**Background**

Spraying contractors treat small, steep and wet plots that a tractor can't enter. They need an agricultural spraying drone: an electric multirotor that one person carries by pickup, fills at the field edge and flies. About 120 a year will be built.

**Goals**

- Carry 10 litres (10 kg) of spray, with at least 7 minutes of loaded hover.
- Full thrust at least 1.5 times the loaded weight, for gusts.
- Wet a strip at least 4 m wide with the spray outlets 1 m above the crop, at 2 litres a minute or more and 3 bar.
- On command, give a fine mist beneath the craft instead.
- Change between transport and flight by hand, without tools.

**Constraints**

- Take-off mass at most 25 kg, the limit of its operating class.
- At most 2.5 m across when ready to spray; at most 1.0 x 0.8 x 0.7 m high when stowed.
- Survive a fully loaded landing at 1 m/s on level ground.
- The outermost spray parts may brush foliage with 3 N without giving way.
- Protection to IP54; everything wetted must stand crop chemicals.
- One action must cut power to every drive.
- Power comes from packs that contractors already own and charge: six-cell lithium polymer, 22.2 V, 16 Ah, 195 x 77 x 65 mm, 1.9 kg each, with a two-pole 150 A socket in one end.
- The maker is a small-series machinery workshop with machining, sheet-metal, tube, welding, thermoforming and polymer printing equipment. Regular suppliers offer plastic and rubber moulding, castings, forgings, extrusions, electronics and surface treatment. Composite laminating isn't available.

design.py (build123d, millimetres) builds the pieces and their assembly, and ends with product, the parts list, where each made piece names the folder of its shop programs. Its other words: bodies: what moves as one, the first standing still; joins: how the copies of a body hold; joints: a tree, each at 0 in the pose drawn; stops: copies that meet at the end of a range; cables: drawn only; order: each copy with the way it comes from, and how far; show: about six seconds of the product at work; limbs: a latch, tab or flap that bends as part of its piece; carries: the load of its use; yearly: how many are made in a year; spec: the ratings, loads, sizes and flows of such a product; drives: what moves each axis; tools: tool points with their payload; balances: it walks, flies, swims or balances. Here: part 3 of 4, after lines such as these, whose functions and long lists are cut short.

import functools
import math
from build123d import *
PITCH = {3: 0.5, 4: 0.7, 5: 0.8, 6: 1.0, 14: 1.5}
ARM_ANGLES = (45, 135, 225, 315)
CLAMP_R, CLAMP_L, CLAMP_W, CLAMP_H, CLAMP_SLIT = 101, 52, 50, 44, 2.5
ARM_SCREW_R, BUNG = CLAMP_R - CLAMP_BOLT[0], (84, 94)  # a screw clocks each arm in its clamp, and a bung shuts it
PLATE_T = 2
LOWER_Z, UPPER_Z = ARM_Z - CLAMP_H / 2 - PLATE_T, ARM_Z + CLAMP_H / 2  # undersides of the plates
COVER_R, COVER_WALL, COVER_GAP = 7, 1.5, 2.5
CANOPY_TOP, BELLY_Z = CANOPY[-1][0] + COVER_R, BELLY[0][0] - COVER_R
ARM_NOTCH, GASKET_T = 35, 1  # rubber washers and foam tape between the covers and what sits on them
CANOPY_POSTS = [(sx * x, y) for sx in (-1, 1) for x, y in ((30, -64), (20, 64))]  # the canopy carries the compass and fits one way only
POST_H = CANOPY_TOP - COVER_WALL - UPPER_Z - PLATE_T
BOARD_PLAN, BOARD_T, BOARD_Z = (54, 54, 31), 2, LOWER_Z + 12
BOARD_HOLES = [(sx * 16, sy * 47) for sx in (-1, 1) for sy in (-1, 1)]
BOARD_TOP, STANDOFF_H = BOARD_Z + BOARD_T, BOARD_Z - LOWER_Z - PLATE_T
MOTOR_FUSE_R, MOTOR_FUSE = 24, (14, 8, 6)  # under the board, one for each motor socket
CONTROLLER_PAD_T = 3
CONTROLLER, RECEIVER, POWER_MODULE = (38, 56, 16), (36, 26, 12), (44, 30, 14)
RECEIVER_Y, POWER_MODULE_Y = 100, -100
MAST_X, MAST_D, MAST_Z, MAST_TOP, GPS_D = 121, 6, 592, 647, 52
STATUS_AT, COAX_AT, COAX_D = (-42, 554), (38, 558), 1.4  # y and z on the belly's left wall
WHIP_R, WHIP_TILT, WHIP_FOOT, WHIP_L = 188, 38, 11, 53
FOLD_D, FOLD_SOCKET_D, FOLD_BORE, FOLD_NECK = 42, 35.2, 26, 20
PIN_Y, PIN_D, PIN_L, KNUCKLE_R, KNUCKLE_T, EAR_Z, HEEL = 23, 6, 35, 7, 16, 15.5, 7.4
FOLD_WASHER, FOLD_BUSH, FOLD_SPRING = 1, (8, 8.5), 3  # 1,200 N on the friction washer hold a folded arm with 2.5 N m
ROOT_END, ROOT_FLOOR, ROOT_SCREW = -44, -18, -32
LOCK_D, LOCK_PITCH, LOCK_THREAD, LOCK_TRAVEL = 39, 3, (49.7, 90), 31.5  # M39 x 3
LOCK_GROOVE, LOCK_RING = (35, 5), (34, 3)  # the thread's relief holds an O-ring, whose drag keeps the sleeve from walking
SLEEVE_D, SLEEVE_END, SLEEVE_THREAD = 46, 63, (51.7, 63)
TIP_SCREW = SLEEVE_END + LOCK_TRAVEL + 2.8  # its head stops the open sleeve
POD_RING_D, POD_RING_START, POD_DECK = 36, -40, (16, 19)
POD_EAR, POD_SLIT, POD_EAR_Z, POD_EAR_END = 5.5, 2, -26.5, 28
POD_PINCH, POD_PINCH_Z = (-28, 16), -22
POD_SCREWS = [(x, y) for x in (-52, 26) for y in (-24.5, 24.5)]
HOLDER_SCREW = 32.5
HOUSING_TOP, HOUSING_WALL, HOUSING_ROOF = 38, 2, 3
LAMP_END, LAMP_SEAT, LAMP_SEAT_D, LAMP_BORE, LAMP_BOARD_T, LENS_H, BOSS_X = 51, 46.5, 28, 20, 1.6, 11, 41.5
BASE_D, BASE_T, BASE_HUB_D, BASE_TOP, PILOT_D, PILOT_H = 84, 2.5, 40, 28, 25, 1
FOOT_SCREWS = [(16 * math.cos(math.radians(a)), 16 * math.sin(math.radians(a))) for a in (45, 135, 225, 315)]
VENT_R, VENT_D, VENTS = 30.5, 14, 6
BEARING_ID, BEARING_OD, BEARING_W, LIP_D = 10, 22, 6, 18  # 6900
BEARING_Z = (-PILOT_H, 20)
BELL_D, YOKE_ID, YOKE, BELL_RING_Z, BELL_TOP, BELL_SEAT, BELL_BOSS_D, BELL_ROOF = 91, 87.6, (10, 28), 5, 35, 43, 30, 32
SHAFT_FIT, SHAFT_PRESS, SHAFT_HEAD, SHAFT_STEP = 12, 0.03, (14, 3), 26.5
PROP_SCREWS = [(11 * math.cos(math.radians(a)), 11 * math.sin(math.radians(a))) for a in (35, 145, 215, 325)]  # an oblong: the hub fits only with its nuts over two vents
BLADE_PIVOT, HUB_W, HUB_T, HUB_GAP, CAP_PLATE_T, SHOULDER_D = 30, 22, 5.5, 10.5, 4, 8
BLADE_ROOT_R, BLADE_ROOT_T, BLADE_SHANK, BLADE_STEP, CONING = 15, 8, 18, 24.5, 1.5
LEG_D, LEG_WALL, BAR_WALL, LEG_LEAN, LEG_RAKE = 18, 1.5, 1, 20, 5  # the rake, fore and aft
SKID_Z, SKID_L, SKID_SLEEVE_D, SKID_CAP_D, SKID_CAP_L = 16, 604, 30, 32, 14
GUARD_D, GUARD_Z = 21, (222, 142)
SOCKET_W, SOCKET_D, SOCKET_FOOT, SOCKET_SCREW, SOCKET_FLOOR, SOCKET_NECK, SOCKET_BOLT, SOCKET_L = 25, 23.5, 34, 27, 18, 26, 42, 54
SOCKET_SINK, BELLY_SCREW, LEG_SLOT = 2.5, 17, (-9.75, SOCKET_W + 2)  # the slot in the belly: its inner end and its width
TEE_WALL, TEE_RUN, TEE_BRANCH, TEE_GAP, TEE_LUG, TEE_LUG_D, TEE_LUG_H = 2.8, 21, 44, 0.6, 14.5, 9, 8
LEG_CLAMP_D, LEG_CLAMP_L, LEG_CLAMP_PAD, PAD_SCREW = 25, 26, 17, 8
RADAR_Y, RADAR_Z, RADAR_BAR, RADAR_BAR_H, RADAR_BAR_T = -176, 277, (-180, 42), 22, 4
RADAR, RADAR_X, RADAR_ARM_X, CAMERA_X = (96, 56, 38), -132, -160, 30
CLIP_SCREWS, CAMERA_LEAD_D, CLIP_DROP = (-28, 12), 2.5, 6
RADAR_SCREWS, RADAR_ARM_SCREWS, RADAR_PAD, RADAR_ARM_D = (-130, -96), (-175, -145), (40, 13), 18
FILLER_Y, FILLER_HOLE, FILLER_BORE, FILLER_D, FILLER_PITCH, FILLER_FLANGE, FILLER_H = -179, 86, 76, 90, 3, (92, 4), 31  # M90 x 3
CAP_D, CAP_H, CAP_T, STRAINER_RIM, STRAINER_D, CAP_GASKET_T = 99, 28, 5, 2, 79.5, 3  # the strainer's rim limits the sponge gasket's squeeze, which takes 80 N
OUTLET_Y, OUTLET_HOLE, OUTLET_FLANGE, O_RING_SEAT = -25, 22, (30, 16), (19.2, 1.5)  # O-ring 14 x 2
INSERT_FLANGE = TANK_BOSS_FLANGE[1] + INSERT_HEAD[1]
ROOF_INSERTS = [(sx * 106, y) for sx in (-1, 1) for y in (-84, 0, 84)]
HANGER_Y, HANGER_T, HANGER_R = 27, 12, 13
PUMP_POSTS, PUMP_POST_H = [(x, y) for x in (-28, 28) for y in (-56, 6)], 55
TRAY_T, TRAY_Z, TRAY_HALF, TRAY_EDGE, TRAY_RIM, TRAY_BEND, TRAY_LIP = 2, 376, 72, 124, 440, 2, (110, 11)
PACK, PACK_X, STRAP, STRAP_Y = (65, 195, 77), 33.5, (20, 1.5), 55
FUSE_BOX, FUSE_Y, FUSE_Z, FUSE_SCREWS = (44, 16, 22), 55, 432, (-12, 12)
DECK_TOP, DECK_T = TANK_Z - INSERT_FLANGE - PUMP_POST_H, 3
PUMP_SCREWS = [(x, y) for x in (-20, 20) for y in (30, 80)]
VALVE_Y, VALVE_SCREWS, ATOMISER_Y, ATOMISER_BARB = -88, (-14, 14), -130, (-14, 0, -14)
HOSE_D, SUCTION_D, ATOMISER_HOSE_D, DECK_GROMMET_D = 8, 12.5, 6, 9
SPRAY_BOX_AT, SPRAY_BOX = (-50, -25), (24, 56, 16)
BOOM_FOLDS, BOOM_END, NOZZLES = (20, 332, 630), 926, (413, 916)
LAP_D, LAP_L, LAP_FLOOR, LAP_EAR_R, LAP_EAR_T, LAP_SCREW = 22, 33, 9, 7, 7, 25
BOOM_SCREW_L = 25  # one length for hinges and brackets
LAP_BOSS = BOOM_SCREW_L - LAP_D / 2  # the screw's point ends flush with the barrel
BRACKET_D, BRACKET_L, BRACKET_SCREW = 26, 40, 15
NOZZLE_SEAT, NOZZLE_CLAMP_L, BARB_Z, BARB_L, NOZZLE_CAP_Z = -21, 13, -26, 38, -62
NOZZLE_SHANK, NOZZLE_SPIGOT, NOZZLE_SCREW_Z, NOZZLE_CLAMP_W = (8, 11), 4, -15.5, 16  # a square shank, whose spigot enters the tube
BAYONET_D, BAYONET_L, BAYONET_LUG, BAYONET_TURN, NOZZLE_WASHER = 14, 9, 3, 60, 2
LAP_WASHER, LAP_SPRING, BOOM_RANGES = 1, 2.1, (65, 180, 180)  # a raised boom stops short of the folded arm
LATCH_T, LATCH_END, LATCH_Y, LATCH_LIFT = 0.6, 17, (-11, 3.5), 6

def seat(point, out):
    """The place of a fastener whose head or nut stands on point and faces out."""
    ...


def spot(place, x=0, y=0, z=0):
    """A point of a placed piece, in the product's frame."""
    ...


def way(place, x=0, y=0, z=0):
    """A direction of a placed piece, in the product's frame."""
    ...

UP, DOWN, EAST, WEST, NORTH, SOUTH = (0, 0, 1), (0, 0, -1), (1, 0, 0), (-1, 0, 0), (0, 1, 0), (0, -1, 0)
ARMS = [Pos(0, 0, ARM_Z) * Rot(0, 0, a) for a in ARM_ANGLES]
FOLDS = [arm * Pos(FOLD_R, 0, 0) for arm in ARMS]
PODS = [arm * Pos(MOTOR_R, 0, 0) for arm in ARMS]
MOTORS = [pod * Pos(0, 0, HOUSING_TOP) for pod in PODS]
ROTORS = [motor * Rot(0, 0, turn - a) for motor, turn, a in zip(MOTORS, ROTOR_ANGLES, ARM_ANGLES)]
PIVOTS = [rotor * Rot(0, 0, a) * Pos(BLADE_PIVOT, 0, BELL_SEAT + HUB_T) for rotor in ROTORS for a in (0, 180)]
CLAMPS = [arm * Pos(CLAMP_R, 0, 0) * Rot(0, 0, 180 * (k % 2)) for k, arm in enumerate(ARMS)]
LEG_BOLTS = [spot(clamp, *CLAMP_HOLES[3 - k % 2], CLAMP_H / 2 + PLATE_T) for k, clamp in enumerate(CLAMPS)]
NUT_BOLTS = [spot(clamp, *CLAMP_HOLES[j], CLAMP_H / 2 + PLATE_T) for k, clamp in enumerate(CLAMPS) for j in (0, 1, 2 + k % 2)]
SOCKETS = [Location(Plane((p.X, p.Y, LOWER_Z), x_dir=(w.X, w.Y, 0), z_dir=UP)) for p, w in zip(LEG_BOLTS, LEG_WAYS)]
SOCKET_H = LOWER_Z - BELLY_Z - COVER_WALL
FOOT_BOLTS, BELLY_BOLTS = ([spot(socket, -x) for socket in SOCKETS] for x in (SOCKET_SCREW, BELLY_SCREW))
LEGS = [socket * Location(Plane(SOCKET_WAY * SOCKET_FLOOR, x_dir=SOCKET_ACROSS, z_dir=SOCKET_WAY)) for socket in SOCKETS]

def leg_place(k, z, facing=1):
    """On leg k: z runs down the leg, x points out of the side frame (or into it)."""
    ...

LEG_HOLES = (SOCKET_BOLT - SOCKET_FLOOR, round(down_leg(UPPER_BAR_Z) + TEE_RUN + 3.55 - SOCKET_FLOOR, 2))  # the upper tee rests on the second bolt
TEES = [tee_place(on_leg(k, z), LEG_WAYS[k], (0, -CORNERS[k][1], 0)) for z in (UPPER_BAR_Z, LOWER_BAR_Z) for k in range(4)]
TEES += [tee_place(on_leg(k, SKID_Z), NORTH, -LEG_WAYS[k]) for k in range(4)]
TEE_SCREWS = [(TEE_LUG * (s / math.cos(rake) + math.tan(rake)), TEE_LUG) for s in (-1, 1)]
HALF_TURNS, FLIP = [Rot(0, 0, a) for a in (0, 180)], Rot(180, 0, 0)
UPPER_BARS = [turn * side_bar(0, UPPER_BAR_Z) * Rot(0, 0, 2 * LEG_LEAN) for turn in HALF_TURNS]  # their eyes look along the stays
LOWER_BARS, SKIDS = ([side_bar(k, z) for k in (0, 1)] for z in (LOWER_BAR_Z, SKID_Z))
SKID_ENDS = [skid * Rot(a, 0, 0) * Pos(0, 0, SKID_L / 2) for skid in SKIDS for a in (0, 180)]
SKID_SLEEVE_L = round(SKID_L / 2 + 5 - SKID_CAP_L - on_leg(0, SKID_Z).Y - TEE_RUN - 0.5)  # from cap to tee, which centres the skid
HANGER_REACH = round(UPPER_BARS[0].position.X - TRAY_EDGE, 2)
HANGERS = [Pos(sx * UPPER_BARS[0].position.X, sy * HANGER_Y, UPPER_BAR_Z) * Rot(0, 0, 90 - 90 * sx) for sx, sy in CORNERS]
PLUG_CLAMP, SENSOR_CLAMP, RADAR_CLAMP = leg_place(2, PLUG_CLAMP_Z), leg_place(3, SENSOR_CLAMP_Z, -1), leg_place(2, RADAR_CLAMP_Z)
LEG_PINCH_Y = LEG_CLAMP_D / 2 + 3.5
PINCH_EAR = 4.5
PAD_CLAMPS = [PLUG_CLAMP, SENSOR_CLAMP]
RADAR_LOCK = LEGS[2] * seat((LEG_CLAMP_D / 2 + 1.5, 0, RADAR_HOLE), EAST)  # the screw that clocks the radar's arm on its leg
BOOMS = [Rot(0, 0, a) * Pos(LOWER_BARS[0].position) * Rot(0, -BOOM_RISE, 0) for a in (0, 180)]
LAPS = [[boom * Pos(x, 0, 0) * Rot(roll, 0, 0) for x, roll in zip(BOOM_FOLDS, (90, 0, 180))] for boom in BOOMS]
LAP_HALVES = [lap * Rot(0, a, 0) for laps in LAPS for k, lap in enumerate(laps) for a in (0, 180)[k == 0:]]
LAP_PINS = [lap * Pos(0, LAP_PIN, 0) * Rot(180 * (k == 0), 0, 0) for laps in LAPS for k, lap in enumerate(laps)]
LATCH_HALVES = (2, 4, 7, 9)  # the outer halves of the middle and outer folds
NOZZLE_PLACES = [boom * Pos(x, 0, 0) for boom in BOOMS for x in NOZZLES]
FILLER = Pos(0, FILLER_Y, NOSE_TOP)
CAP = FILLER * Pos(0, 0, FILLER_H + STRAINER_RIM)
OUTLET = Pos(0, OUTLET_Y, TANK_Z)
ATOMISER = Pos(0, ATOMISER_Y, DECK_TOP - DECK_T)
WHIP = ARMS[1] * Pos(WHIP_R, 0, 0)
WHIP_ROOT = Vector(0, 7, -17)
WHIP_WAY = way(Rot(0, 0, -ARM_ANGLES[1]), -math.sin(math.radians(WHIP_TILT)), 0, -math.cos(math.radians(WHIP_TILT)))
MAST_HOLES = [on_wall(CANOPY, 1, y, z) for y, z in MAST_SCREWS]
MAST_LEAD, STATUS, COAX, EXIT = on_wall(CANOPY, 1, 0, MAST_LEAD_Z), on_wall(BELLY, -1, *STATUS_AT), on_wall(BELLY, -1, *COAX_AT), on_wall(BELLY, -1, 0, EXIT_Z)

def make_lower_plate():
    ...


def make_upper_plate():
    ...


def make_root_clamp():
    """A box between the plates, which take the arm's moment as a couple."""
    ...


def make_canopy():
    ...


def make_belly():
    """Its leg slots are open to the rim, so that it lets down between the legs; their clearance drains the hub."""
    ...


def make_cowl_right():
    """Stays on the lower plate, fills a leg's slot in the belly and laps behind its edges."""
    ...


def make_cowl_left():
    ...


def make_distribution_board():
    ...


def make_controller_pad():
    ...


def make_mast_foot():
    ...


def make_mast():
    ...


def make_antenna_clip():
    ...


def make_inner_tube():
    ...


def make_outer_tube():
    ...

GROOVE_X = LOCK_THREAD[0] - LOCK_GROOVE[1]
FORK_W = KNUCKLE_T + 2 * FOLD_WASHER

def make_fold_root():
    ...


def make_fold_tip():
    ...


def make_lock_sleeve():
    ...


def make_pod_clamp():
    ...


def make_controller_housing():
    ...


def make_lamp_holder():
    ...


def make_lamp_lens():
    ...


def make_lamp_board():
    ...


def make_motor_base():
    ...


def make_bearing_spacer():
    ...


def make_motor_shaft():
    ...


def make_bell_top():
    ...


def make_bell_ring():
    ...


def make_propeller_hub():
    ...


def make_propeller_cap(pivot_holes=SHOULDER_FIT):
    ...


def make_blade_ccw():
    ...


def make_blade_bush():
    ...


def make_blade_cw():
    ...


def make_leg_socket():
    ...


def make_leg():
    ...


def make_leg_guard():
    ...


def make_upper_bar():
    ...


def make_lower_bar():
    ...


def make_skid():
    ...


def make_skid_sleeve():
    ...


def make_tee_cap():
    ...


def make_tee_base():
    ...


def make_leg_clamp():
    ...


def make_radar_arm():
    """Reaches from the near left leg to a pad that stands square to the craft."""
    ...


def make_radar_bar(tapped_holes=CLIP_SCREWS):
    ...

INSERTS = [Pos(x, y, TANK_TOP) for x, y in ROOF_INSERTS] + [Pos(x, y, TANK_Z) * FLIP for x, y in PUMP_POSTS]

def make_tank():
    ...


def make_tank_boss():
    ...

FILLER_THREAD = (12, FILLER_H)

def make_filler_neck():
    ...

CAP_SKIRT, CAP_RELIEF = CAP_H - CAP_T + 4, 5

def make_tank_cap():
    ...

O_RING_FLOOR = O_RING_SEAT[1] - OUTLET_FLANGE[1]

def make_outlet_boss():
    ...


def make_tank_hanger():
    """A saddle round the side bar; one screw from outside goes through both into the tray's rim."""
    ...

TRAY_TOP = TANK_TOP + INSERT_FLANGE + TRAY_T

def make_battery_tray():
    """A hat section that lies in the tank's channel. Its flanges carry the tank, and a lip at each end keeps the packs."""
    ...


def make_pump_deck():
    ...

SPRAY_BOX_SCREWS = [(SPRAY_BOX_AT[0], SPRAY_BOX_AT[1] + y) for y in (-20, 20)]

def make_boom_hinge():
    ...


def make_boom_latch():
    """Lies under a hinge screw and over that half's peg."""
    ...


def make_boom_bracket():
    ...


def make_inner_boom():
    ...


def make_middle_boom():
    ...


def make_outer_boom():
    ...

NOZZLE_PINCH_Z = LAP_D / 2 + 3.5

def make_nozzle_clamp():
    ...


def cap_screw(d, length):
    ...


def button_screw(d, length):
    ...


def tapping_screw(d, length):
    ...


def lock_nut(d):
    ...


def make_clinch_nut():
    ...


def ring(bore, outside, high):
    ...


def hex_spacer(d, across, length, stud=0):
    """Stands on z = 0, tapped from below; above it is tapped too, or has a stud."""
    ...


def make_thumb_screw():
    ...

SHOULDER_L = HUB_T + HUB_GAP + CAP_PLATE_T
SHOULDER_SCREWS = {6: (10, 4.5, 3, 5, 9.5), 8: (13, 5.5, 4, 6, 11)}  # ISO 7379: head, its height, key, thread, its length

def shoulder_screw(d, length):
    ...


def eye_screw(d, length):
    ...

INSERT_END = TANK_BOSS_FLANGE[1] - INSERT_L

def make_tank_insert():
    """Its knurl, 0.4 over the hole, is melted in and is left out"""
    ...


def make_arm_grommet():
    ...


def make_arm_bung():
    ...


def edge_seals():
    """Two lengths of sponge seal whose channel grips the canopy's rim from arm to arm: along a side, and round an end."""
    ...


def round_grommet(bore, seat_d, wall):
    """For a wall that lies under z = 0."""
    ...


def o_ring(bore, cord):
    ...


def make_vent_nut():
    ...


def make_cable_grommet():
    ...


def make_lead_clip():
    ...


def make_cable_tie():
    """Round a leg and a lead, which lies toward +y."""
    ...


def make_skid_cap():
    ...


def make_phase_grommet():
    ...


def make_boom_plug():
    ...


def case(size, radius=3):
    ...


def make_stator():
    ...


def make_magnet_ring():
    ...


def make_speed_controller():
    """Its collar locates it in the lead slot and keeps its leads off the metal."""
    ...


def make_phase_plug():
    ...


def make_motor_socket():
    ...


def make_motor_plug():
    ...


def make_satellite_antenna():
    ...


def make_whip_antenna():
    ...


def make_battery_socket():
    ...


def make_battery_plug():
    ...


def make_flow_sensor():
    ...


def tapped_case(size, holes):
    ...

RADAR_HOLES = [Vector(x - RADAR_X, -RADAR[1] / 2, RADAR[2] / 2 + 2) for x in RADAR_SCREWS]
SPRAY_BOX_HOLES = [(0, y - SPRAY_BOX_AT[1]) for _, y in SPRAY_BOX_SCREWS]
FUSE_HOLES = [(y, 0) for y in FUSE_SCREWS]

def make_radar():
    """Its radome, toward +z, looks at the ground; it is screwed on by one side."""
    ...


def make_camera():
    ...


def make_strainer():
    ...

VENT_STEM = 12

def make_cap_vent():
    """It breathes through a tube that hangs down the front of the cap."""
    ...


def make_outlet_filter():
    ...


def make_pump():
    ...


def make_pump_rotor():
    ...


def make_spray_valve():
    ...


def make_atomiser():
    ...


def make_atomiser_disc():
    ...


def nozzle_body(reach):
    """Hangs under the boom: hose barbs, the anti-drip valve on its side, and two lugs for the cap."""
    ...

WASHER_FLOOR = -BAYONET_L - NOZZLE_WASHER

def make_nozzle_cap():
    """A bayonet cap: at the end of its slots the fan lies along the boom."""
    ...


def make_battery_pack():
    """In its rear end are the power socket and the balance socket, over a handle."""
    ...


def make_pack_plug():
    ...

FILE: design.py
def make_battery_strap():
    """Goes round both packs and through the tray, where it stays."""
    with BuildPart() as strap:
        with BuildSketch(Plane.XZ):
            with Locations((0, (PACK[2] - TRAY_T) / 2)):
                RectangleRounded(2 * PACK_X + PACK[0] + 2 * STRAP[1], PACK[2] + TRAY_T + 2 * STRAP[1], 4 + STRAP[1])
                RectangleRounded(2 * PACK_X + PACK[0], PACK[2] + TRAY_T, 4, mode=Mode.SUBTRACT)
        extrude(amount=STRAP[0] / 2, both=True)
    return strap.part


# ---- Where the fasteners sit
def faces_out(place, point, out):
    return place * seat(point, out)


ROOT_SCREW_SEATS = [faces_out(fold, (ROOT_SCREW, s * FOLD_SOCKET_D / 2, 0), (0, s, 0)) for fold in FOLDS for s in (-1, 1)]
TIP_SCREW_SEATS = [faces_out(fold, (TIP_SCREW, s * FOLD_SOCKET_D / 2, 0), (0, s, 0)) for fold in FOLDS for s in (-1, 1)]
LEG_BOLT_PLACES = [faces_out(leg, (0, 0, LEG_HOLES[0]), EAST) for leg in LEGS]
TEE_SCREW_SEATS = [tee * Pos(x, y, TEE_LUG_H) for tee in TEES for x, y in TEE_SCREWS]
LEG_PINCHES = [clamp * Pos(0, LEG_PINCH_Y, 0) * Rot(0, 90, 0) for clamp in (*PAD_CLAMPS, RADAR_CLAMP)]
PINCHES = LEG_PINCHES + [place * Pos(0, 0, NOZZLE_PINCH_Z) * Rot(90, 0, 0) for place in NOZZLE_PLACES]
PAD_SCREW_SEATS = [faces_out(clamp, (LEG_CLAMP_PAD + 2.5, 0, z), EAST) for clamp in PAD_CLAMPS for z in (-PAD_SCREW, PAD_SCREW)]
STAY_HALVES = (1, 6)  # the hinge halves that carry a stay's eye
LATCHES = [LAP_HALVES[k] * Pos(0, 0, -LAP_BOSS - LATCH_T) for k in LATCH_HALVES]
LAP_SCREW_SEATS = [faces_out(half, (-LAP_SCREW, 0, -LAP_BOSS - LATCH_T * (k in LATCH_HALVES)), DOWN) for k, half in enumerate(LAP_HALVES) if k not in STAY_HALVES]
BOOM_EYES = [LAP_HALVES[k] * Pos(-LAP_SCREW, 0, LAP_D / 2) for k in STAY_HALVES]
BAR_EYES = [Location(Plane(spot(bar, LEG_D / 2), x_dir=way(bar, 0, 1), z_dir=way(bar, 1))) for bar in UPPER_BARS]
BRACKET_SCREW_SEATS = [faces_out(bar, (BRACKET_D / 2, 0, BRACKET_SCREW), EAST) for bar in LOWER_BARS]
DECK_SCREWS = PUMP_SCREWS + [(x, VALVE_Y) for x in VALVE_SCREWS] + SPRAY_BOX_SCREWS
RADAR_FRONT = Pos(0, RADAR_Y, RADAR_Z) * Rot(90, 0, 0)
RADAR_PLACE = Pos(RADAR_X, RADAR_Y - RADAR_BAR_T - RADAR[1] / 2, RADAR_Z + RADAR_HOLES[0].Z) * FLIP
FOLD_PINS = [fold * Pos(0, PIN_Y, 0) for fold in FOLDS]
HANGER_SCREW_SEATS = [faces_out(hanger, (HANGER_R - 1, 0, 0), EAST) for hanger in HANGERS]
HANGER_NUT_SEATS = [faces_out(hanger, (-HANGER_REACH - TRAY_T, 0, 0), WEST) for hanger in HANGERS]
FUSE = Location(Plane((TRAY_T - TRAY_EDGE, FUSE_Y, FUSE_Z), x_dir=NORTH, z_dir=EAST))
NOZZLE_SCREW_SEATS = [faces_out(place, (0, NOZZLE_CLAMP_W / 2, NOZZLE_SCREW_Z), NORTH) for place in NOZZLE_PLACES]
TIES = [leg_place(2, 380) * Rot(0, 180, 0), leg_place(3, 320, -1)]
PACKS = [Pos(x, 0, TRAY_Z + TRAY_T) for x in (-PACK_X, PACK_X)]
BOARD_CORNERS = [Pos(0, 0, BOARD_TOP) * Rot(0, 0, a) for a in ARM_ANGLES]
STOP_BOLTS = [leg * Pos(0, 0, LEG_HOLES[1]) * Rot(-90, 0, 0) for leg in LEGS]

if __name__ == "__main__":
    root_clamp, inner_tube, outer_tube, fold_root, fold_tip, lock_sleeve = make_root_clamp(), make_inner_tube(), make_outer_tube(), make_fold_root(), make_fold_tip(), make_lock_sleeve()
    pod_clamp, housing, lamp_holder, lamp_lens, lamp_board = make_pod_clamp(), make_controller_housing(), make_lamp_holder(), make_lamp_lens(), make_lamp_board()
    motor_base, spacer, shaft, bell_top, bell_ring, stator, magnet_ring = make_motor_base(), make_bearing_spacer(), make_motor_shaft(), make_bell_top(), make_bell_ring(), make_stator(), make_magnet_ring()
    propeller_hub, propeller_cap, blade_ccw, blade_cw, blade_bolt = make_propeller_hub(), make_propeller_cap(), make_blade_ccw(), make_blade_cw(), shoulder_screw(SHOULDER_D, SHOULDER_L)
    leg_socket, leg, leg_guard, upper_bar, lower_bar, skid, skid_sleeve, skid_cap = make_leg_socket(), make_leg(), make_leg_guard(), make_upper_bar(), make_lower_bar(), make_skid(), make_skid_sleeve(), make_skid_cap()

    tee_cap, tee_base, leg_clamp, hanger, insert, pack, strap = make_tee_cap(), make_tee_base(), make_leg_clamp(), make_tank_hanger(), make_tank_insert(), make_battery_pack(), make_battery_strap()
    bracket, hinge, inner_boom, middle_boom, outer_boom, nozzle_clamp = make_boom_bracket(), make_boom_hinge(), make_inner_boom(), make_middle_boom(), make_outer_boom(), make_nozzle_clamp()
    motor_socket, motor_fuse, motor_plug, arm_grommet, thumb_screw, nozzle_cap = make_motor_socket(), case(MOTOR_FUSE, 2), make_motor_plug(), make_arm_grommet(), make_thumb_screw(), make_nozzle_cap()
    tee_nozzle, end_nozzle, esc = nozzle_body(BARB_L), nozzle_body(12), make_speed_controller()
    blade_bush, arm_bung, phase_plug, pack_plug, latch, lead_clip, cable_tie = make_blade_bush(), make_arm_bung(), make_phase_plug(), make_pack_plug(), make_boom_latch(), make_lead_clip(), make_cable_tie()
    cap_screws = {size: cap_screw(*size) for size in ((3, 5), (3, 10), (3, 14), (3, 30), (4, 10), (4, 25), (4, 30), (4, 55), (5, 10), (5, 25), (5, 35))}
    button_screws = {size: button_screw(*size) for size in ((3, 5), (3, 6), (3, 8), (3, 10), (4, 8), (4, 25), (5, 10), (6, 10))}
    tapping_screws = {size: tapping_screw(*size) for size in ((2.9, 9.5), (2.9, 13), (2.9, 16), (2.9, BOOM_SCREW_L), (3.5, 16))}
    nuts, clinch_nut = {d: lock_nut(d) for d in (3, 4, 5, 6)}, make_clinch_nut()
    (side_seal, end_seal), cowl_right, cowl_left, lap_washer = edge_seals(), make_cowl_right(), make_cowl_left(), ring(5.3, 10, LAP_WASHER)
    inner_ring, outer_ring, preload_washer, end_washer = ring(BEARING_ID, 13.8, BEARING_W), ring(14.4, BEARING_OD, BEARING_W), ring(10.2, 13.6, 0.5), ring(6.4, 12, 1.6)
    blade_washer, blade_spring, lap_spring, standoff = ring(8.2, 20, 1), ring(8.4, 15, 0.5), ring(5.2, 10, LAP_SPRING), hex_spacer(3, 5.5, STANDOFF_H, 6)
    sealing_washer, phase_grommet, boom_plug = ring(4, 10, 1.2 * GASKET_T), make_phase_grommet(), make_boom_plug()
    canopy_post, pump_post, nozzle_boss = hex_spacer(4, 7, POST_H), hex_spacer(5, 8, PUMP_POST_H, 8), hex_spacer(6, 10, 10, 6)
    fold_pin, bar_eye, boom_eye = shoulder_screw(PIN_D, PIN_L), eye_screw(4, 25), eye_screw(3, 22)
    fold_washer, fold_bush, fold_spring = ring(PIN_D + 0.2, 2 * KNUCKLE_R, FOLD_WASHER), ring(PIN_D + 0.03, *FOLD_BUSH), ring(PIN_D + 0.2, 12.5, FOLD_SPRING)
    lock_ring, nozzle_washer, tank_boss = o_ring(*LOCK_RING), ring(6, BAYONET_D, 1.2 * NOZZLE_WASHER), make_tank_boss()
    assembly = Compound(children=[
        Pos(0, 0, LOWER_Z) * make_lower_plate(),  # Lower plate-1
        Pos(0, 0, UPPER_Z) * make_upper_plate(),  # Upper plate-1
        *[place * root_clamp for place in CLAMPS],  # Root clamp
        *[Pos(p) * cap_screws[4, 55] for p in LEG_BOLTS + NUT_BOLTS],  # Clamp bolt
        *[Pos(p.X, p.Y, LOWER_Z) * FLIP * nuts[4] for p in NUT_BOLTS],  # Clamp nut
        Location() * make_canopy(),  # Canopy-1
        Location() * make_belly(),  # Belly-1
        *[turn * side_seal for turn in HALF_TURNS],  # Side seal
        *[turn * end_seal for turn in HALF_TURNS],  # End seal
        *[turn * cowl_right for turn in HALF_TURNS],  # Cowl right
        *[turn * cowl_left for turn in HALF_TURNS],  # Cowl left
        *[Pos(x, y, UPPER_Z + PLATE_T) * canopy_post for x, y in CANOPY_POSTS],  # Canopy post
        *[Pos(x, y, UPPER_Z) * FLIP * button_screws[4, 8] for x, y in CANOPY_POSTS],  # Post screw
        *[Pos(x, y, CANOPY_TOP + GASKET_T) * FLIP * sealing_washer for x, y in CANOPY_POSTS],  # Sealing washer
        *[Pos(p.X, p.Y, BELLY_Z - GASKET_T) * sealing_washer for p in BELLY_BOLTS],  # Sealing washer
        *[Pos(x, y, CANOPY_TOP + GASKET_T) * thumb_screw for x, y in CANOPY_POSTS],  # Thumb screw
        *[Pos(p.X, p.Y, BELLY_Z - GASKET_T) * FLIP * button_screws[4, 8] for p in BELLY_BOLTS],  # Belly screw
        EXIT * make_cable_grommet(),  # Cable grommet-1
        COAX * round_grommet(COAX_D, 4, COVER_WALL),  # Coax grommet-1
        *[arm * arm_grommet for arm in ARMS],  # Arm grommet
        Pos(0, 0, BOARD_Z) * make_distribution_board(),  # Distribution board-1
        *[Pos(x, y, BOARD_Z) * FLIP * standoff for x, y in BOARD_HOLES],  # Board standoff
        *[Pos(x, y, LOWER_Z) * FLIP * nuts[3] for x, y in BOARD_HOLES],  # Standoff nut
        *[Pos(x, y, BOARD_TOP) * button_screws[3, 6] for x, y in BOARD_HOLES],  # Board screw
        *[place * motor_socket for place in BOARD_CORNERS],  # Motor socket
        *[place * Pos(MOTOR_FUSE_R, 0, -BOARD_T) * FLIP * motor_fuse for place in BOARD_CORNERS],  # Motor fuse
        *[place * motor_plug for place in BOARD_CORNERS],  # Motor plug
        Pos(0, 0, BOARD_TOP) * make_controller_pad(),  # Controller pad-1
        Pos(0, 0, BOARD_TOP + CONTROLLER_PAD_T) * case(CONTROLLER),  # Flight controller-1
        Pos(0, RECEIVER_Y, LOWER_Z + PLATE_T) * case(RECEIVER),  # Receiver-1
        Pos(0, POWER_MODULE_Y, LOWER_Z + PLATE_T) * case(POWER_MODULE),  # Power module-1
        Location() * make_mast_foot(),  # Mast foot-1
        *[place * Pos(0, 0, -COVER_WALL) * FLIP * tapping_screws[2.9, 9.5] for place in MAST_HOLES],  # Mast screw
        Pos(MAST_X, 0, MAST_Z) * make_mast(),  # Mast-1
        Pos(MAST_X, 0, MAST_TOP) * make_satellite_antenna(),  # Satellite antenna-1
        STATUS * ring(4, 22, GASKET_T),  # Lamp tape-1
        STATUS * Pos(0, 0, GASKET_T) * case((24, 24, 13), 5),  # Status lamp-1
        WHIP * make_antenna_clip(),  # Antenna clip-1
        faces_out(WHIP, WHIP_ROOT + WHIP_WAY * WHIP_FOOT, WHIP_WAY) * make_whip_antenna(),  # Whip antenna-1
        *[arm * inner_tube for arm in ARMS],  # Inner tube
        *[arm * arm_bung for arm in ARMS],  # Arm bung
        *[arm * Pos(ARM_SCREW_R, 0, CLAMP_H / 2) * cap_screws[3, 10] for arm in ARMS],  # Arm screw
        *[fold * fold_root for fold in FOLDS],  # Fold root
        *[fold * fold_tip for fold in FOLDS],  # Fold tip
        *[pin * Pos(0, 0, PIN_L - EAR_Z) * fold_pin for pin in FOLD_PINS],  # Fold pin
        *[pin * Pos(0, 0, PIN_L - EAR_Z - FOLD_SPRING) * fold_spring for pin in FOLD_PINS],  # Fold spring
        *[pin * Pos(0, 0, KNUCKLE_T / 2) * fold_bush for pin in FOLD_PINS],  # Fold bush
        *[pin * Pos(0, 0, -FORK_W / 2) * fold_washer for pin in FOLD_PINS],  # Fold washer
        *[pin * FLIP * Pos(0, 0, EAR_Z) * lap_washer for pin in FOLD_PINS],  # Pin washer
        *[pin * FLIP * Pos(0, 0, EAR_Z + LAP_WASHER) * nuts[5] for pin in FOLD_PINS],  # Pin nut
        *[faces_out(fold, (GROOVE_X + LOCK_GROOVE[1] / 2, 0, 0), EAST) * lock_ring for fold in FOLDS],  # Lock ring
        *[fold * lock_sleeve for fold in FOLDS],  # Lock sleeve
        *[place * cap_screws[3, 5] for place in ROOT_SCREW_SEATS],  # Root screw
        *[place * cap_screws[3, 5] for place in TIP_SCREW_SEATS],  # Tip screw
        *[arm * outer_tube for arm in ARMS],  # Outer tube
        *[pod * pod_clamp for pod in PODS],  # Pod clamp
        *[faces_out(pod, (x, POD_EAR, POD_PINCH_Z), NORTH) * cap_screws[3, 10] for pod in PODS for x in POD_PINCH],  # Pod pinch screw
        *[faces_out(pod, (0, POD_RING_D / 2, 0), NORTH) * button_screws[3, 5] for pod in PODS],  # Anti-twist screw
        *[pod * housing for pod in PODS],  # Controller housing
        *[pod * Pos(x, y, POD_DECK[0]) * FLIP * cap_screws[3, 10] for pod in PODS for x, y in POD_SCREWS],  # Housing screw
        *[pod * esc for pod in PODS],  # Speed controller
        *[pod * phase_plug for pod in PODS],  # Phase plug
        *[pod * lamp_holder for pod in PODS],  # Lamp holder
        *[faces_out(pod, (HOLDER_SCREW, POD_RING_D / 2, 0), NORTH) * button_screws[3, 8] for pod in PODS],  # Holder screw
        *[faces_out(pod, (LAMP_SEAT, 0, 0), EAST) * lamp_board for pod in PODS],  # Lamp board
        *[faces_out(pod, (LAMP_END, 0, 0), EAST) * lamp_lens for pod in PODS],  # Lamp lens
        *[pod * Pos(BOSS_X, 0, -POD_RING_D / 2 - 10) * Rot(0, 0, 30) * nozzle_boss for pod in PODS],  # Nozzle boss
        *[motor * motor_base for motor in MOTORS],  # Motor base
        *[motor * Pos(x, y, -HOUSING_ROOF) * FLIP * cap_screws[4, 10] for motor in MOTORS for x, y in FOOT_SCREWS],  # Motor screw
        *[motor * Pos(-VENT_R, 0, 0) * phase_grommet for motor in MOTORS],  # Phase grommet
        *[motor * stator for motor in MOTORS],  # Stator
        *[motor * Pos(0, 0, z) * outer_ring for motor in MOTORS for z in BEARING_Z],  # Bearing outer ring
        *[motor * Pos(0, 0, z) * inner_ring for motor in MOTORS for z in BEARING_Z],  # Bearing inner ring
        *[motor * spacer for motor in MOTORS],  # Bearing spacer
        *[rotor * shaft for rotor in ROTORS],  # Motor shaft
        *[rotor * Pos(0, 0, SHAFT_STEP - 0.5) * preload_washer for rotor in ROTORS],  # Preload washer
        *[rotor * Pos(0, 0, -PILOT_H) * FLIP * end_washer for rotor in ROTORS],  # End washer
        *[rotor * Pos(0, 0, -PILOT_H - 1.6) * FLIP * button_screws[6, 10] for rotor in ROTORS],  # End screw
        *[rotor * bell_top for rotor in ROTORS],  # Bell top
        *[rotor * magnet_ring for rotor in ROTORS],  # Magnet ring
        *[rotor * bell_ring for rotor in ROTORS],  # Bell ring
        *[rotor * Pos(0, 0, BELL_SEAT) * propeller_hub for rotor in ROTORS],  # Propeller hub
        *[rotor * Pos(0, 0, BELL_SEAT + HUB_T + HUB_GAP) * propeller_cap for rotor in ROTORS],  # Propeller cap
        *[rotor * Pos(x, y, BELL_SEAT + SHOULDER_L) * cap_screws[3, 30] for rotor in ROTORS for x, y in PROP_SCREWS],  # Propeller screw
        *[pivot * Pos(0, 0, 1.5 + BLADE_ROOT_T / 2) * blade_ccw for k, pivot in enumerate(PIVOTS) if k // 2 % 2 == 0],  # Blade CCW
        *[pivot * Pos(0, 0, 1.5 + BLADE_ROOT_T / 2) * blade_cw for k, pivot in enumerate(PIVOTS) if k // 2 % 2 == 1],  # Blade CW
        *[pivot * Pos(0, 0, 1.5 + BLADE_ROOT_T / 2) * blade_bush for pivot in PIVOTS],  # Blade bush
        *[pivot * Pos(0, 0, z) * blade_washer for pivot in PIVOTS for z in (0.5, 1.5 + BLADE_ROOT_T)],  # Blade washer
        *[pivot * blade_spring for pivot in PIVOTS],  # Blade spring
        *[pivot * Pos(0, 0, SHOULDER_L - HUB_T) * blade_bolt for pivot in PIVOTS],  # Blade bolt
        *[pivot * Pos(0, 0, -HUB_T) * FLIP * end_washer for pivot in PIVOTS],  # Pivot washer
        *[pivot * Pos(0, 0, -HUB_T - 1.6) * FLIP * nuts[6] for pivot in PIVOTS],  # Blade nut
        *[place * leg_socket for place in SOCKETS],  # Leg socket
        *[Pos(p.X, p.Y, LOWER_Z + PLATE_T) * nuts[4] for p in FOOT_BOLTS],  # Socket nut
        *[Pos(p.X, p.Y, LOWER_Z - SOCKET_H + SOCKET_SINK) * FLIP * button_screws[4, 25] for p in FOOT_BOLTS],  # Socket screw
        *[place * leg for place in LEGS],  # Leg
        *[place * Pos(0, 0, LEG_D / 2) * cap_screws[4, 25] for place in STOP_BOLTS],  # Stop bolt
        *[place * FLIP * Pos(0, 0, LEG_D / 2) * nuts[4] for place in STOP_BOLTS],  # Stop nut
        *[place * Pos(0, 0, SOCKET_D / 2) * cap_screws[4, 30] for place in LEG_BOLT_PLACES],  # Leg bolt
        *[place * FLIP * Pos(0, 0, SOCKET_D / 2) * nuts[4] for place in LEG_BOLT_PLACES],  # Leg nut
        *[leg_place(k, GUARD_Z[0]) * leg_guard for k in range(4)],  # Leg guard
        *[place * upper_bar for place in UPPER_BARS],  # Upper bar
        *[place * lower_bar for place in LOWER_BARS],  # Lower bar
        *[place * skid for place in SKIDS],  # Skid
        *[end * Pos(0, 0, 5 - SKID_CAP_L - SKID_SLEEVE_L) * skid_sleeve for end in SKID_ENDS],  # Skid sleeve
        *[end * skid_cap for end in SKID_ENDS],  # Skid cap
        *[place * tee_cap for place in TEES],  # Tee cap
        *[place * tee_base for place in TEES],  # Tee base
        *[place * tapping_screws[3.5, 16] for place in TEE_SCREW_SEATS],  # Tee screw
        *[place * leg_clamp for place in PAD_CLAMPS],  # Leg clamp
        RADAR_CLAMP * make_radar_arm(),  # Radar arm-1
        RADAR_LOCK * tapping_screws[2.9, 9.5],  # Radar arm screw-1
        *[place * cable_tie for place in TIES],  # Cable tie
        *[place * Pos(0, 0, PINCH_EAR) * cap_screws[3, 14] for place in PINCHES],  # Pinch screw
        *[place * Pos(0, 0, -PINCH_EAR) * FLIP * nuts[3] for place in PINCHES],  # Pinch nut
        *[place * tapping_screws[2.9, 9.5] for place in PAD_SCREW_SEATS],  # Pad screw
        PLUG_CLAMP * make_battery_socket(),  # Battery socket-1
        PLUG_CLAMP * make_battery_plug(),  # Battery plug-1
        SENSOR_CLAMP * make_flow_sensor(),  # Flow sensor-1
        RADAR_FRONT * make_radar_bar(),  # Radar bar-1
        *[RADAR_FRONT * Pos(x, 0, RADAR_BAR_T) * tapping_screws[2.9, 13] for x in RADAR_ARM_SCREWS],  # Radar bar screw
        RADAR_PLACE * make_radar(),  # Radar-1
        RADAR_FRONT * Pos(CAMERA_X, 0, RADAR_BAR_T) * make_camera(),  # Camera-1
        *[RADAR_FRONT * Pos(x, 0, 0) * FLIP * button_screws[3, 10] for x in (*RADAR_SCREWS, CAMERA_X)],  # Radar screw
        *[RADAR_FRONT * Pos(x, 0, RADAR_BAR_T) * lead_clip for x in CLIP_SCREWS],  # Lead clip
        *[RADAR_FRONT * Pos(x, 0, RADAR_BAR_T + 1.6) * button_screws[3, 6] for x in CLIP_SCREWS],  # Clip screw
        Location() * make_tank(),  # Tank-1
        FILLER * make_filler_neck(),  # Filler neck-1
        CAP * make_strainer(),  # Strainer-1
        CAP * make_tank_cap(),  # Tank cap-1
        CAP * Pos(0, 0, CAP_T) * make_cap_vent(),  # Cap vent-1
        CAP * FLIP * make_vent_nut(),  # Vent nut-1
        CAP * FLIP * ring(STRAINER_D + 0.5, FILLER_D + 1, CAP_GASKET_T),  # Cap gasket-1
        OUTLET * make_outlet_boss(),  # Outlet boss-1
        OUTLET * make_outlet_filter(),  # Outlet filter-1
        OUTLET * Pos(0, 0, O_RING_FLOOR - O_RING_SEAT[1] / 2) * o_ring(14, 2),  # Outlet seal-1
        *[place * tank_boss for place in INSERTS],  # Tank boss
        *[place * insert for place in INSERTS],  # Tank insert
        *[place * hanger for place in HANGERS],  # Tank hanger
        *[place * cap_screws[5, 35] for place in HANGER_SCREW_SEATS],  # Hanger screw
        *[place * clinch_nut for place in HANGER_NUT_SEATS],  # Hanger nut
        Location() * make_battery_tray(),  # Battery tray-1
        *[Pos(x, y, TRAY_TOP) * button_screws[5, 10] for x, y in ROOF_INSERTS],  # Tank screw
        *[place * pack for place in PACKS],  # Battery pack
        *[place * pack_plug for place in PACKS],  # Pack plug
        *[Pos(0, y, TRAY_Z + TRAY_T) * strap for y in (-STRAP_Y, STRAP_Y)],  # Battery strap
        FUSE * tapped_case(FUSE_BOX, FUSE_HOLES),  # Main fuse-1
        *[FUSE * Pos(x, y, -TRAY_T) * FLIP * button_screws[3, 8] for x, y in FUSE_HOLES],  # Fuse screw
        *[Pos(x, y, DECK_TOP) * pump_post for x, y in PUMP_POSTS],  # Pump post
        Pos(0, 0, DECK_TOP - DECK_T) * make_pump_deck(),  # Pump deck-1
        Pos(ATOMISER_BARB[0], ATOMISER_Y, DECK_TOP) * round_grommet(ATOMISER_HOSE_D, DECK_GROMMET_D, DECK_T),  # Deck grommet-1
        *[Pos(x, y, DECK_TOP - DECK_T) * FLIP * cap_screws[5, 10] for x, y in PUMP_POSTS],  # Deck screw
        *[Pos(x, y, DECK_TOP - DECK_T) * FLIP * button_screws[3, 8] for x, y in DECK_SCREWS],  # Unit screw
        Pos(0, 0, DECK_TOP) * make_pump(),  # Pump-1
        Pos(0, 0, DECK_TOP) * make_pump_rotor(),  # Pump rotor-1
        Pos(0, VALVE_Y, DECK_TOP) * make_spray_valve(),  # Spray valve-1
        Pos(*SPRAY_BOX_AT, DECK_TOP) * tapped_case(SPRAY_BOX, SPRAY_BOX_HOLES),  # Spray controller-1
        ATOMISER * make_atomiser(),  # Atomiser-1
        ATOMISER * make_atomiser_disc(),  # Atomiser disc-1
        ATOMISER * Pos(0, 0, DECK_T) * cap_screws[5, 10],  # Atomiser screw-1
        *[laps[0] * bracket for laps in LAPS],  # Boom bracket
        *[place * tapping_screws[2.9, BOOM_SCREW_L] for place in BRACKET_SCREW_SEATS],  # Bracket screw
        *[place * hinge for place in LAP_HALVES],  # Boom hinge
        *[place * latch for place in LATCHES],  # Boom latch
        *[place * tapping_screws[2.9, BOOM_SCREW_L] for place in LAP_SCREW_SEATS],  # Boom screw
        *[pin * Pos(0, 0, LAP_EAR_T + LAP_WASHER) * cap_screws[5, 25] for pin in LAP_PINS],  # Boom bolt
        *[pin * Pos(0, 0, z) * lap_washer for pin in LAP_PINS for z in (LAP_EAR_T, -LAP_EAR_T - LAP_WASHER)],  # Boom washer
        *[pin * FLIP * Pos(0, 0, LAP_EAR_T + LAP_WASHER) * lap_spring for pin in LAP_PINS],  # Boom spring
        *[pin * FLIP * Pos(0, 0, LAP_EAR_T + LAP_WASHER + LAP_SPRING) * nuts[5] for pin in LAP_PINS],  # Boom nut
        *[boom * inner_boom for boom in BOOMS],  # Inner boom
        *[boom * middle_boom for boom in BOOMS],  # Middle boom
        *[boom * outer_boom for boom in BOOMS],  # Outer boom
        *[boom * Pos(BOOM_END, 0, 0) * boom_plug for boom in BOOMS],  # Boom plug
        *[place * bar_eye for place in BAR_EYES],  # Bar eye
        *[place * Pos(0, 0, -LEG_D) * FLIP * nuts[4] for place in BAR_EYES],  # Eye nut
        *[place * boom_eye for place in BOOM_EYES],  # Boom eye
        *[place * nozzle_clamp for place in NOZZLE_PLACES],  # Nozzle clamp
        *[place * Rot(0, 0, a) * tee_nozzle for place, a in zip(NOZZLE_PLACES[::2], (0, 180))],  # Tee nozzle
        *[place * Rot(0, 0, 180) * end_nozzle for place in NOZZLE_PLACES[1::2]],  # End nozzle
        *[place * Pos(0, 0, NOZZLE_CAP_Z) * nozzle_cap for place in NOZZLE_PLACES],  # Nozzle cap
        *[place * Pos(0, 0, NOZZLE_CAP_Z + WASHER_FLOOR) * nozzle_washer for place in NOZZLE_PLACES],  # Nozzle washer
        *[place * tapping_screws[2.9, 16] for place in NOZZLE_SCREW_SEATS],  # Nozzle screw
    ])


# ---- The product
def xyz(vector):
    return [round(v, 3) for v in Vector(vector)]


def of(name, k, each=1):
    """The copies of a piece that belong to the k-th arm, leg or boom."""
    return [f"{name}-{k * each + j + 1}" for j in range(each)]


def one(name, k):
    return f"{name}-{k + 1}"


def every(name, count):
    return of(name, 0, count)


def blade(k):
    return one("Blade CW" if k // 2 % 2 else "Blade CCW", k // 4 * 2 + k % 2)


def thread(d, start, end, male=False, pitch=None):
    return {"male": male, "d": d, "pitch": pitch or PITCH[d], "from": xyz(start), "to": xyz(end)}


def holes_m3(points):
    return [thread(3, (x, y, 0), (x, y, 8)) for x, y in points]


def shoulder_thread(d, length):
    end_d, end_l = SHOULDER_SCREWS[d][3:]
    return [thread(end_d, (0, 0, -length), (0, 0, -length - end_l), True)]


def made(material, finish, **more):
    return {"material": material, "finish": finish, **more}


def unit(name, finish, grams, **more):
    return {"bought": name, "finish": finish, "grams": grams, **more}


ALLOY, TUBING, NYLON = "aluminium 6061-T6", "aluminium 6061-T6", "PA6-GF30"
HARD_ALLOY = "aluminium 7075-T6"  # a loaded landing at 1.2 m/s on a slippery floor puts 340 MPa into the legs
BLACK, SILVER, BLACK_PLASTIC = "#17181a anodised", "aluminium", "#151517 plastic"

MADE = {
    "Lower plate": made(HARD_ALLOY, BLACK), "Upper plate": made(HARD_ALLOY, BLACK), "Root clamp": made(ALLOY, BLACK),
    "Canopy": made("ASA", "#0f6f7c plastic"), "Belly": made("ASA", BLACK_PLASTIC), "Cowl right": made("PA12", BLACK_PLASTIC), "Cowl left": made("PA12", BLACK_PLASTIC),
    "Distribution board": made("FR4", "black plastic"), "Controller pad": made("foam", "grey foam"),
    "Mast foot": made("PA12", "#0f6f7c plastic"), "Mast": made(TUBING, BLACK), "Antenna clip": made("PA12", BLACK_PLASTIC),
    "Inner tube": made(TUBING, BLACK), "Outer tube": made(TUBING, BLACK), "Fold root": made(ALLOY, BLACK),
    "Fold tip": made(ALLOY, BLACK, threads=[thread(LOCK_D, (LOCK_THREAD[0], 0, 0), (LOCK_THREAD[1], 0, 0), True, LOCK_PITCH)]),
    "Lock sleeve": made(ALLOY, BLACK, threads=[thread(LOCK_D, (SLEEVE_THREAD[0], 0, 0), (SLEEVE_THREAD[1], 0, 0), False, LOCK_PITCH)]),
    "Pod clamp": made(ALLOY, SILVER), "Controller housing": made(ALLOY, SILVER), "Lamp holder": made(ALLOY, SILVER),
    "Lamp board": made("FR4", "white plastic"), "Lamp lens": made("acrylic", "#2fe04c plastic"),
    "Motor base": made(ALLOY, SILVER), "Bearing spacer": made(ALLOY, SILVER), "Motor shaft": made("stainless steel 303", "stainless steel"),
    "Bell top": made(ALLOY, SILVER), "Bell ring": made(ALLOY, SILVER), "Propeller hub": made(ALLOY, SILVER), "Propeller cap": made(ALLOY, SILVER),
    "Blade CCW": made(NYLON, "#26262a plastic"), "Blade CW": made(NYLON, "#26262a plastic"),
    "Leg socket": made(ALLOY, BLACK), "Leg": made(HARD_ALLOY, BLACK), "Leg guard": made(TUBING, SILVER), "Upper bar": made(TUBING, BLACK), "Lower bar": made(TUBING, BLACK),
    "Skid": made(HARD_ALLOY, SILVER), "Skid sleeve": made("foam", "#e6e4d8 plastic"), "Tee cap": made(NYLON, BLACK_PLASTIC), "Tee base": made(NYLON, BLACK_PLASTIC),
    "Leg clamp": made("PA12", BLACK_PLASTIC), "Radar arm": made("PA12", BLACK_PLASTIC), "Radar bar": made(ALLOY, BLACK),
    "Tank": made("HDPE", "#e2bf4e plastic"), "Outlet boss": made("HDPE", BLACK_PLASTIC), "Tank boss": made("HDPE", BLACK_PLASTIC),
    "Filler neck": made("HDPE", BLACK_PLASTIC, threads=[thread(FILLER_D, (0, 0, FILLER_THREAD[0]), (0, 0, FILLER_THREAD[1]), True, FILLER_PITCH)]),
    "Tank cap": made("HDPE", "#2a2224 plastic", threads=[thread(FILLER_D, (0, 0, -CAP_SKIRT), (0, 0, -CAP_RELIEF), False, FILLER_PITCH)]),
    "Tank hanger": made(ALLOY, BLACK), "Battery tray": made("aluminium 5052-H32", BLACK), "Pump deck": made(ALLOY, BLACK),
    "Boom bracket": made("PA12", BLACK_PLASTIC), "Boom hinge": made(NYLON, BLACK_PLASTIC), "Nozzle clamp": made("PA12", BLACK_PLASTIC),
    "Boom latch": made("stainless spring steel 301", "blackened steel", flexible=True),
    "Inner boom": made(TUBING, BLACK), "Middle boom": made(TUBING, BLACK), "Outer boom": made(TUBING, BLACK),
}
STAINLESS = {
    "ISO4762 M3x5": ("Root screw", "Tip screw"), "ISO4762 M3x10": ("Pod pinch screw", "Housing screw", "Arm screw"), "ISO4762 M3x14": ("Pinch screw",), "ISO4762 M3x30": ("Propeller screw",),
    "ISO4762 M4x10": ("Motor screw",), "ISO4762 M4x25": ("Stop bolt",), "ISO4762 M4x30": ("Leg bolt",), "ISO4762 M4x55": ("Clamp bolt",), "ISO4762 M5x10": ("Deck screw", "Atomiser screw"),
    "ISO4762 M5x25": ("Boom bolt",), "ISO4762 M5x35": ("Hanger screw",), "ISO7380 M3x5": ("Anti-twist screw",), "ISO7380 M3x6": ("Board screw", "Clip screw"),
    "ISO7380 M3x8": ("Holder screw", "Unit screw", "Fuse screw"), "ISO7380 M3x10": ("Radar screw",), "ISO7380 M4x8": ("Post screw", "Belly screw"), "ISO7380 M4x25": ("Socket screw",),
    "ISO7380 M5x10": ("Tank screw",), "ISO7380 M6x10": ("End screw",), "TAPPING 2.9x9.5": ("Mast screw", "Pad screw", "Radar arm screw"), "TAPPING 2.9x13": ("Radar bar screw",),
    "TAPPING 2.9x16": ("Nozzle screw",), "TAPPING 2.9x25": ("Boom screw", "Bracket screw"), "TAPPING 3.5x16": ("Tee screw",),
    "ISO10511 M3": ("Pinch nut", "Standoff nut"), "ISO10511 M4": ("Clamp nut", "Socket nut", "Leg nut", "Stop nut", "Eye nut"), "ISO7040 M5": ("Boom nut", "Pin nut"), "ISO7040 M6": ("Blade nut",),
    "ISO7089 M5": ("Boom washer", "Pin washer"), "ISO7089 M6": ("End washer", "Pivot washer"), "CLINCH M5": ("Hanger nut",),
}
PUMP_NAME = "brushless motor 48 V 60 W with diaphragm pump head and controller, 5 L/min, 3.5 bar, IP67"
ATOMISER_NAME = "brushless motor 48 V 50 W with atomiser disc and controller, 10000 rpm, IP67"
SEAL_NAME = "EPDM sponge edge seal for 1.5 mm sheet, cut to length"
BOUGHT = {
    "Bearing outer ring": {"bought": "BEARING 6900"}, "Bearing inner ring": {"bought": "BEARING 6900"},  # with two rubber seals
    "Outlet seal": {"bought": "ORING 14x2", "material": "rubber FKM"}, "Lock ring": {"bought": "ORING 34x3", "material": "rubber EPDM"},
    "Board standoff": unit("hex spacer M3 x 10 with stud", "stainless steel", 2, material="stainless steel 304",
                           threads=[thread(3, (0, 0, 0), (0, 0, 8)), thread(3, (0, 0, STANDOFF_H), (0, 0, STANDOFF_H + 6), True)]),
    "Arm bung": unit("split three-hole sealing bung with lip, 28 x 10", "black rubber", 6, material="silicone"),
    "Fold pin": unit("ISO 7379 shoulder screw 6 x 35, M5", "stainless steel", 11.5, material="stainless steel 304", threads=shoulder_thread(PIN_D, PIN_L)),
    "Fold spring": unit("four disc springs DIN 2093 A12.5 in two pairs, free height 3.4, 3000 N a mm", "stainless steel", 2, material="stainless spring steel 301"),
    "Fold bush": unit("bronze bush 6 x 8 x 8.5", "bronze", 1.6, material="phosphor bronze"),  # slides in the upper ear and presses the knuckle onto the friction washer
    "Fold washer": unit("friction washer 6.2 x 14 x 1", "#5a3a22 plastic", 0.2, material="phenolic laminate"),
    "Blade bush": unit("knurled bronze bush for moulding in, 8 x 12 x 8", "bronze", 4.4, material="phosphor bronze"),
    "Phase plug": unit("keyed three-pole motor plug 80 A", "#e9b400 plastic", 5),
    "Pack plug": unit("keyed two-pole battery plug with 7 mm contacts, 150 A lasting, 280 A peak", "#e9b400 plastic", 18),
    "Lead clip": unit("nylon P-clip for 2.5 mm cable", BLACK_PLASTIC, 0.3, material="PA6"),
    "Cable tie": unit("cable tie 4.8 x 100", BLACK_PLASTIC, 0.7, material="PA6", flexible=True),
    "Nozzle washer": unit("nozzle seat washer 6 x 14 x 2.4", "black rubber", 0.5, material="rubber FKM"),
    "Side seal": unit(SEAL_NAME, "black foam", 2, material="foam"), "End seal": unit(SEAL_NAME, "black foam", 3, material="foam"),
    "Canopy post": unit("hex spacer M4 x 30, tapped at both ends", SILVER, 3, material="aluminium", threads=[thread(4, (0, 0, 0), (0, 0, 12)), thread(4, (0, 0, POST_H), (0, 0, POST_H - 12))]),
    "Thumb screw": unit("knurled thumb screw M4 x 8, low head", BLACK, 1.3, material="aluminium", threads=[thread(4, (0, 0, 0), (0, 0, -8), True)]),
    "Sealing washer": unit("rubber washer 4 x 10 x 1.2", "black rubber", 0.1, material="rubber EPDM"),
    "Lamp tape": unit("ring of double-sided foam tape 22 x 1", "grey foam", 0.1, material="foam"),
    "Cable grommet": unit("split oval four-hole grommet 50 x 15", "black rubber", 3.5, material="rubber EPDM"),
    "Coax grommet": unit("split grommet 4 x 1.4", "black rubber", 0.1, material="rubber EPDM"),
    "Deck grommet": unit("grommet 9 x 6", "black rubber", 0.4, material="rubber EPDM"),
    "Arm grommet": unit("tube grommet 30 x 35", "black rubber", 3, material="rubber EPDM"),
    "Motor socket": unit("XT60PW board socket 60 A", "#e9b400 plastic", 4),
    "Motor fuse": unit("board fuse 80 A 58 V, melting at 20000 A2s at most", BLACK_PLASTIC, 2),
    "Motor plug": unit("XT60 plug 60 A", "#e9b400 plastic", 4),
    "Flight controller": unit("flight controller 5 V 3 W with gyros, accelerometers and barometer", "#2b2d31 paint", 55),
    "Receiver": unit("air unit 2.4 GHz: control receiver with telemetry and video transmitter, 5 V 2 W, with camera socket", BLACK_PLASTIC, 18),
    "Power module": unit("power module 60 V to 5 V 3 A with voltage sensing", BLACK_PLASTIC, 28),
    "Satellite antenna": unit("satellite receiver with compass, 5 V 0.5 W, IP65", "#b4b6bb plastic", 26),
    "Status lamp": unit("status lamp module 5 V 0.5 W, IP65", "#a9ada6 plastic", 9),
    "Whip antenna": unit("whip antenna 2.4 GHz with coaxial lead and plug", BLACK_PLASTIC, 2),
    "Speed controller": unit("potted sensorless speed controller 12S 80 A with phase socket and 5 V lamp output", BLACK_PLASTIC, 62),
    "Nozzle boss": unit("hex spacer M6 x 10 with stud", SILVER, 2, material="aluminium", threads=[thread(6, (0, 0, 10), (0, 0, 16), True)]),
    "Stator": unit("frameless motor stator 83 x 13, 36 slots, 150 rpm/V, 48 V 1500 W, 2500 W peak, coated windings", "copper", 255),
    "Magnet ring": unit("frameless motor rotor ring 91 x 18, 42 magnets", "blackened steel", 105),
    "Preload washer": unit("wave spring washer 10.2 x 13.6, free height 1.3, 60 N a mm", "stainless steel", 0.2, material="stainless spring steel 301"),
    "Blade spring": unit("wave spring washer 8.4 x 15, free height 1.5, 60 N a mm", "stainless steel", 0.3, material="stainless spring steel 301"),
    "Boom spring": unit("four disc springs DIN 2093 A10 in two pairs, free height 2.5, 1700 N a mm", "stainless steel", 0.9, material="stainless spring steel 301"),
    "Phase grommet": unit("three-hole grommet 14 for 4.2 mm leads", "black rubber", 0.9, material="silicone"),
    "Boom plug": unit("end plug for 16 mm tube", "black rubber", 1.5, material="rubber EPDM"),
    "Blade washer": unit("PTFE washer 8.2 x 20 x 1", "white plastic", 0.6, material="PTFE"),
    "Blade bolt": unit("ISO 7379 shoulder screw 8 x 20, M6", "stainless steel", 15.5, material="stainless steel 304", threads=shoulder_thread(SHOULDER_D, SHOULDER_L)),
    "Skid cap": unit("rubber ferrule for 18 mm tube", "black rubber", 10, material="rubber EPDM"),
    "Battery socket": unit("spark-suppressing battery socket 150 A, 280 A peak, with foot", "#7a1520 plastic", 18),
    "Battery plug": unit("spark-suppressing battery plug 150 A, 280 A peak", BLACK_PLASTIC, 16),
    "Flow sensor": unit("turbine flow sensor 0.3 to 6 L/min, 5 V", BLACK_PLASTIC, 24),
    "Radar": unit("terrain radar 24 GHz, 12 V 2 W, IP67", BLACK_PLASTIC, 130, threads=[thread(3, mouth, mouth + Vector(0, 8, 0)) for mouth in RADAR_HOLES]),
    "Camera": unit("pilot's camera 5 V 1 W, IP67", "#4a2320 plastic", 12, threads=holes_m3([(0, 0)])),
    "Strainer": unit("filler strainer basket 76", BLACK_PLASTIC, 22, material="PP"),
    "Cap vent": unit("tank breather valve M6 with seal and drop tube", "#d9d6c4 plastic", 6, material="PP", threads=[thread(6, (0, 0, 0), (0, 0, -VENT_STEM), True)]),
    "Vent nut": unit("nylon nut M6", "white plastic", 0.4, material="PA6", threads=[thread(6, (0, 0, 0), (0, 0, 5))]),
    "Cap gasket": unit("closed-cell FKM sponge gasket 80 x 91 x 3", "black foam", 1.5, material="foam"),
    "Outlet filter": unit("outlet elbow M14 x 1.5 with mesh filter and empty-tank sensor 5 V", BLACK_PLASTIC, 16, material="PP", threads=[thread(14, (0, 0, -OUTLET_FLANGE[1]), (0, 0, 1), True)]),
    "Tank insert": unit("knurled heat-set insert M5 x 9.5 with head", "stainless steel", 1.8, material="stainless steel 304", threads=[thread(5, (0, 0, INSERT_FLANGE), (0, 0, INSERT_END))]),
    "Battery pack": unit("lithium polymer pack 6S 22.2 V 16 Ah 25C with protection and thermistor, 150 A power socket, balance socket, handle", "#55565c plastic", 1900),
    "Main fuse": unit("splash-proof fuse holder with slow 150 A 58 V fuse", BLACK_PLASTIC, 35, threads=holes_m3(FUSE_HOLES)),
    "Battery strap": unit("hook-and-loop strap 20 x 600", "black fabric", 12, material="fabric", flexible=True),
    "Pump post": unit("hex spacer M5 x 55 with stud", SILVER, 8, material="aluminium", threads=[thread(5, (0, 0, 0), (0, 0, 12)), thread(5, (0, 0, PUMP_POST_H), (0, 0, PUMP_POST_H + 8), True)]),
    "Pump": unit(PUMP_NAME, BLACK_PLASTIC, 310, threads=holes_m3(PUMP_SCREWS)),
    "Pump rotor": unit(PUMP_NAME, "steel", 80),
    "Spray valve": unit("three-way solenoid valve 48 V 5 W, 6 bar, IP65", BLACK_PLASTIC, 85, threads=holes_m3([(x, 0) for x in VALVE_SCREWS])),
    "Spray controller": unit("potted spray controller 48 V 4 A, CAN, with 5 V and 12 V outputs", "#8e9092 paint", 36, threads=holes_m3(SPRAY_BOX_HOLES)),
    "Atomiser": unit(ATOMISER_NAME, "#8f8d8c paint", 95, threads=[thread(5, (0, 0, 0), (0, 0, -12))]),
    "Atomiser disc": unit(ATOMISER_NAME, "#d8d8d4 plastic", 15),
    "Bar eye": unit("eye bolt M4 x 25", "stainless steel", 4, material="stainless steel 304", threads=[thread(4, (0, 0, 0), (0, 0, -25), True)]),
    "Boom eye": unit("screw eye 3 x 22", "stainless steel", 2, material="stainless steel 304", threads=[thread(3, (0, 0, 0), (0, 0, -22), True, -1.3)]),
    "Tee nozzle": unit("bayonet nozzle body with anti-drip valve, two union nuts for 8 mm hose", BLACK_PLASTIC, 24, material="acetal (POM)"),
    "End nozzle": unit("bayonet nozzle body with anti-drip valve, one union nut for 8 mm hose", BLACK_PLASTIC, 22, material="acetal (POM)"),
    "Nozzle cap": unit("bayonet cap with keyed 110-015 flat-fan tip, 0.6 L/min at 3 bar", "#0c7a62 plastic", 6, material="acetal (POM)"),
}
pieces = {name: {"folder": name.lower().replace(" ", "_"), **facts} for name, facts in MADE.items()}
pieces |= {name: {"bought": size, "material": "stainless steel 304"} for size, names in STAINLESS.items() for name in names} | BOUGHT

ARM_NAMES = ("far right", "far left", "near left", "near right")
SIDES, SECTIONS = ("right", "left"), ("inner", "middle", "outer")
LOCK_OPEN = 360 * LOCK_TRAVEL / LOCK_PITCH
# Screws in tapped metal that turn or shake: the screw, how many in each of the four holders, the holder
LOCKED = (("Propeller screw", 4, "Bell top"), ("End screw", 1, "Motor shaft"), ("Motor screw", 4, "Motor base"), ("Housing screw", 4, "Controller housing"), ("Pod pinch screw", 2, "Pod clamp"),
          ("Anti-twist screw", 1, "Pod clamp"), ("Holder screw", 1, "Lamp holder"), ("Nozzle boss", 1, "Lamp holder"), ("Root screw", 2, "Fold root"), ("Tip screw", 2, "Fold tip"), ("Clamp bolt", 1, "Leg socket"),
          ("Arm screw", 1, "Root clamp"), ("Post screw", 1, "Canopy post"), ("Board screw", 1, "Board standoff"), ("Hanger screw", 1, "Hanger nut"), ("Deck screw", 1, "Pump post"))
bodies, joins, joints, stops, drives, limbs = {"frame": []}, [], [], [], [], []


def hinge_joint(name, on, moves, place, **more):
    joints.append({"name": name, "type": "hinge", "on": on, "moves": moves, "at": xyz(place.position), "axis": xyz(way(place, z=1)), **more})
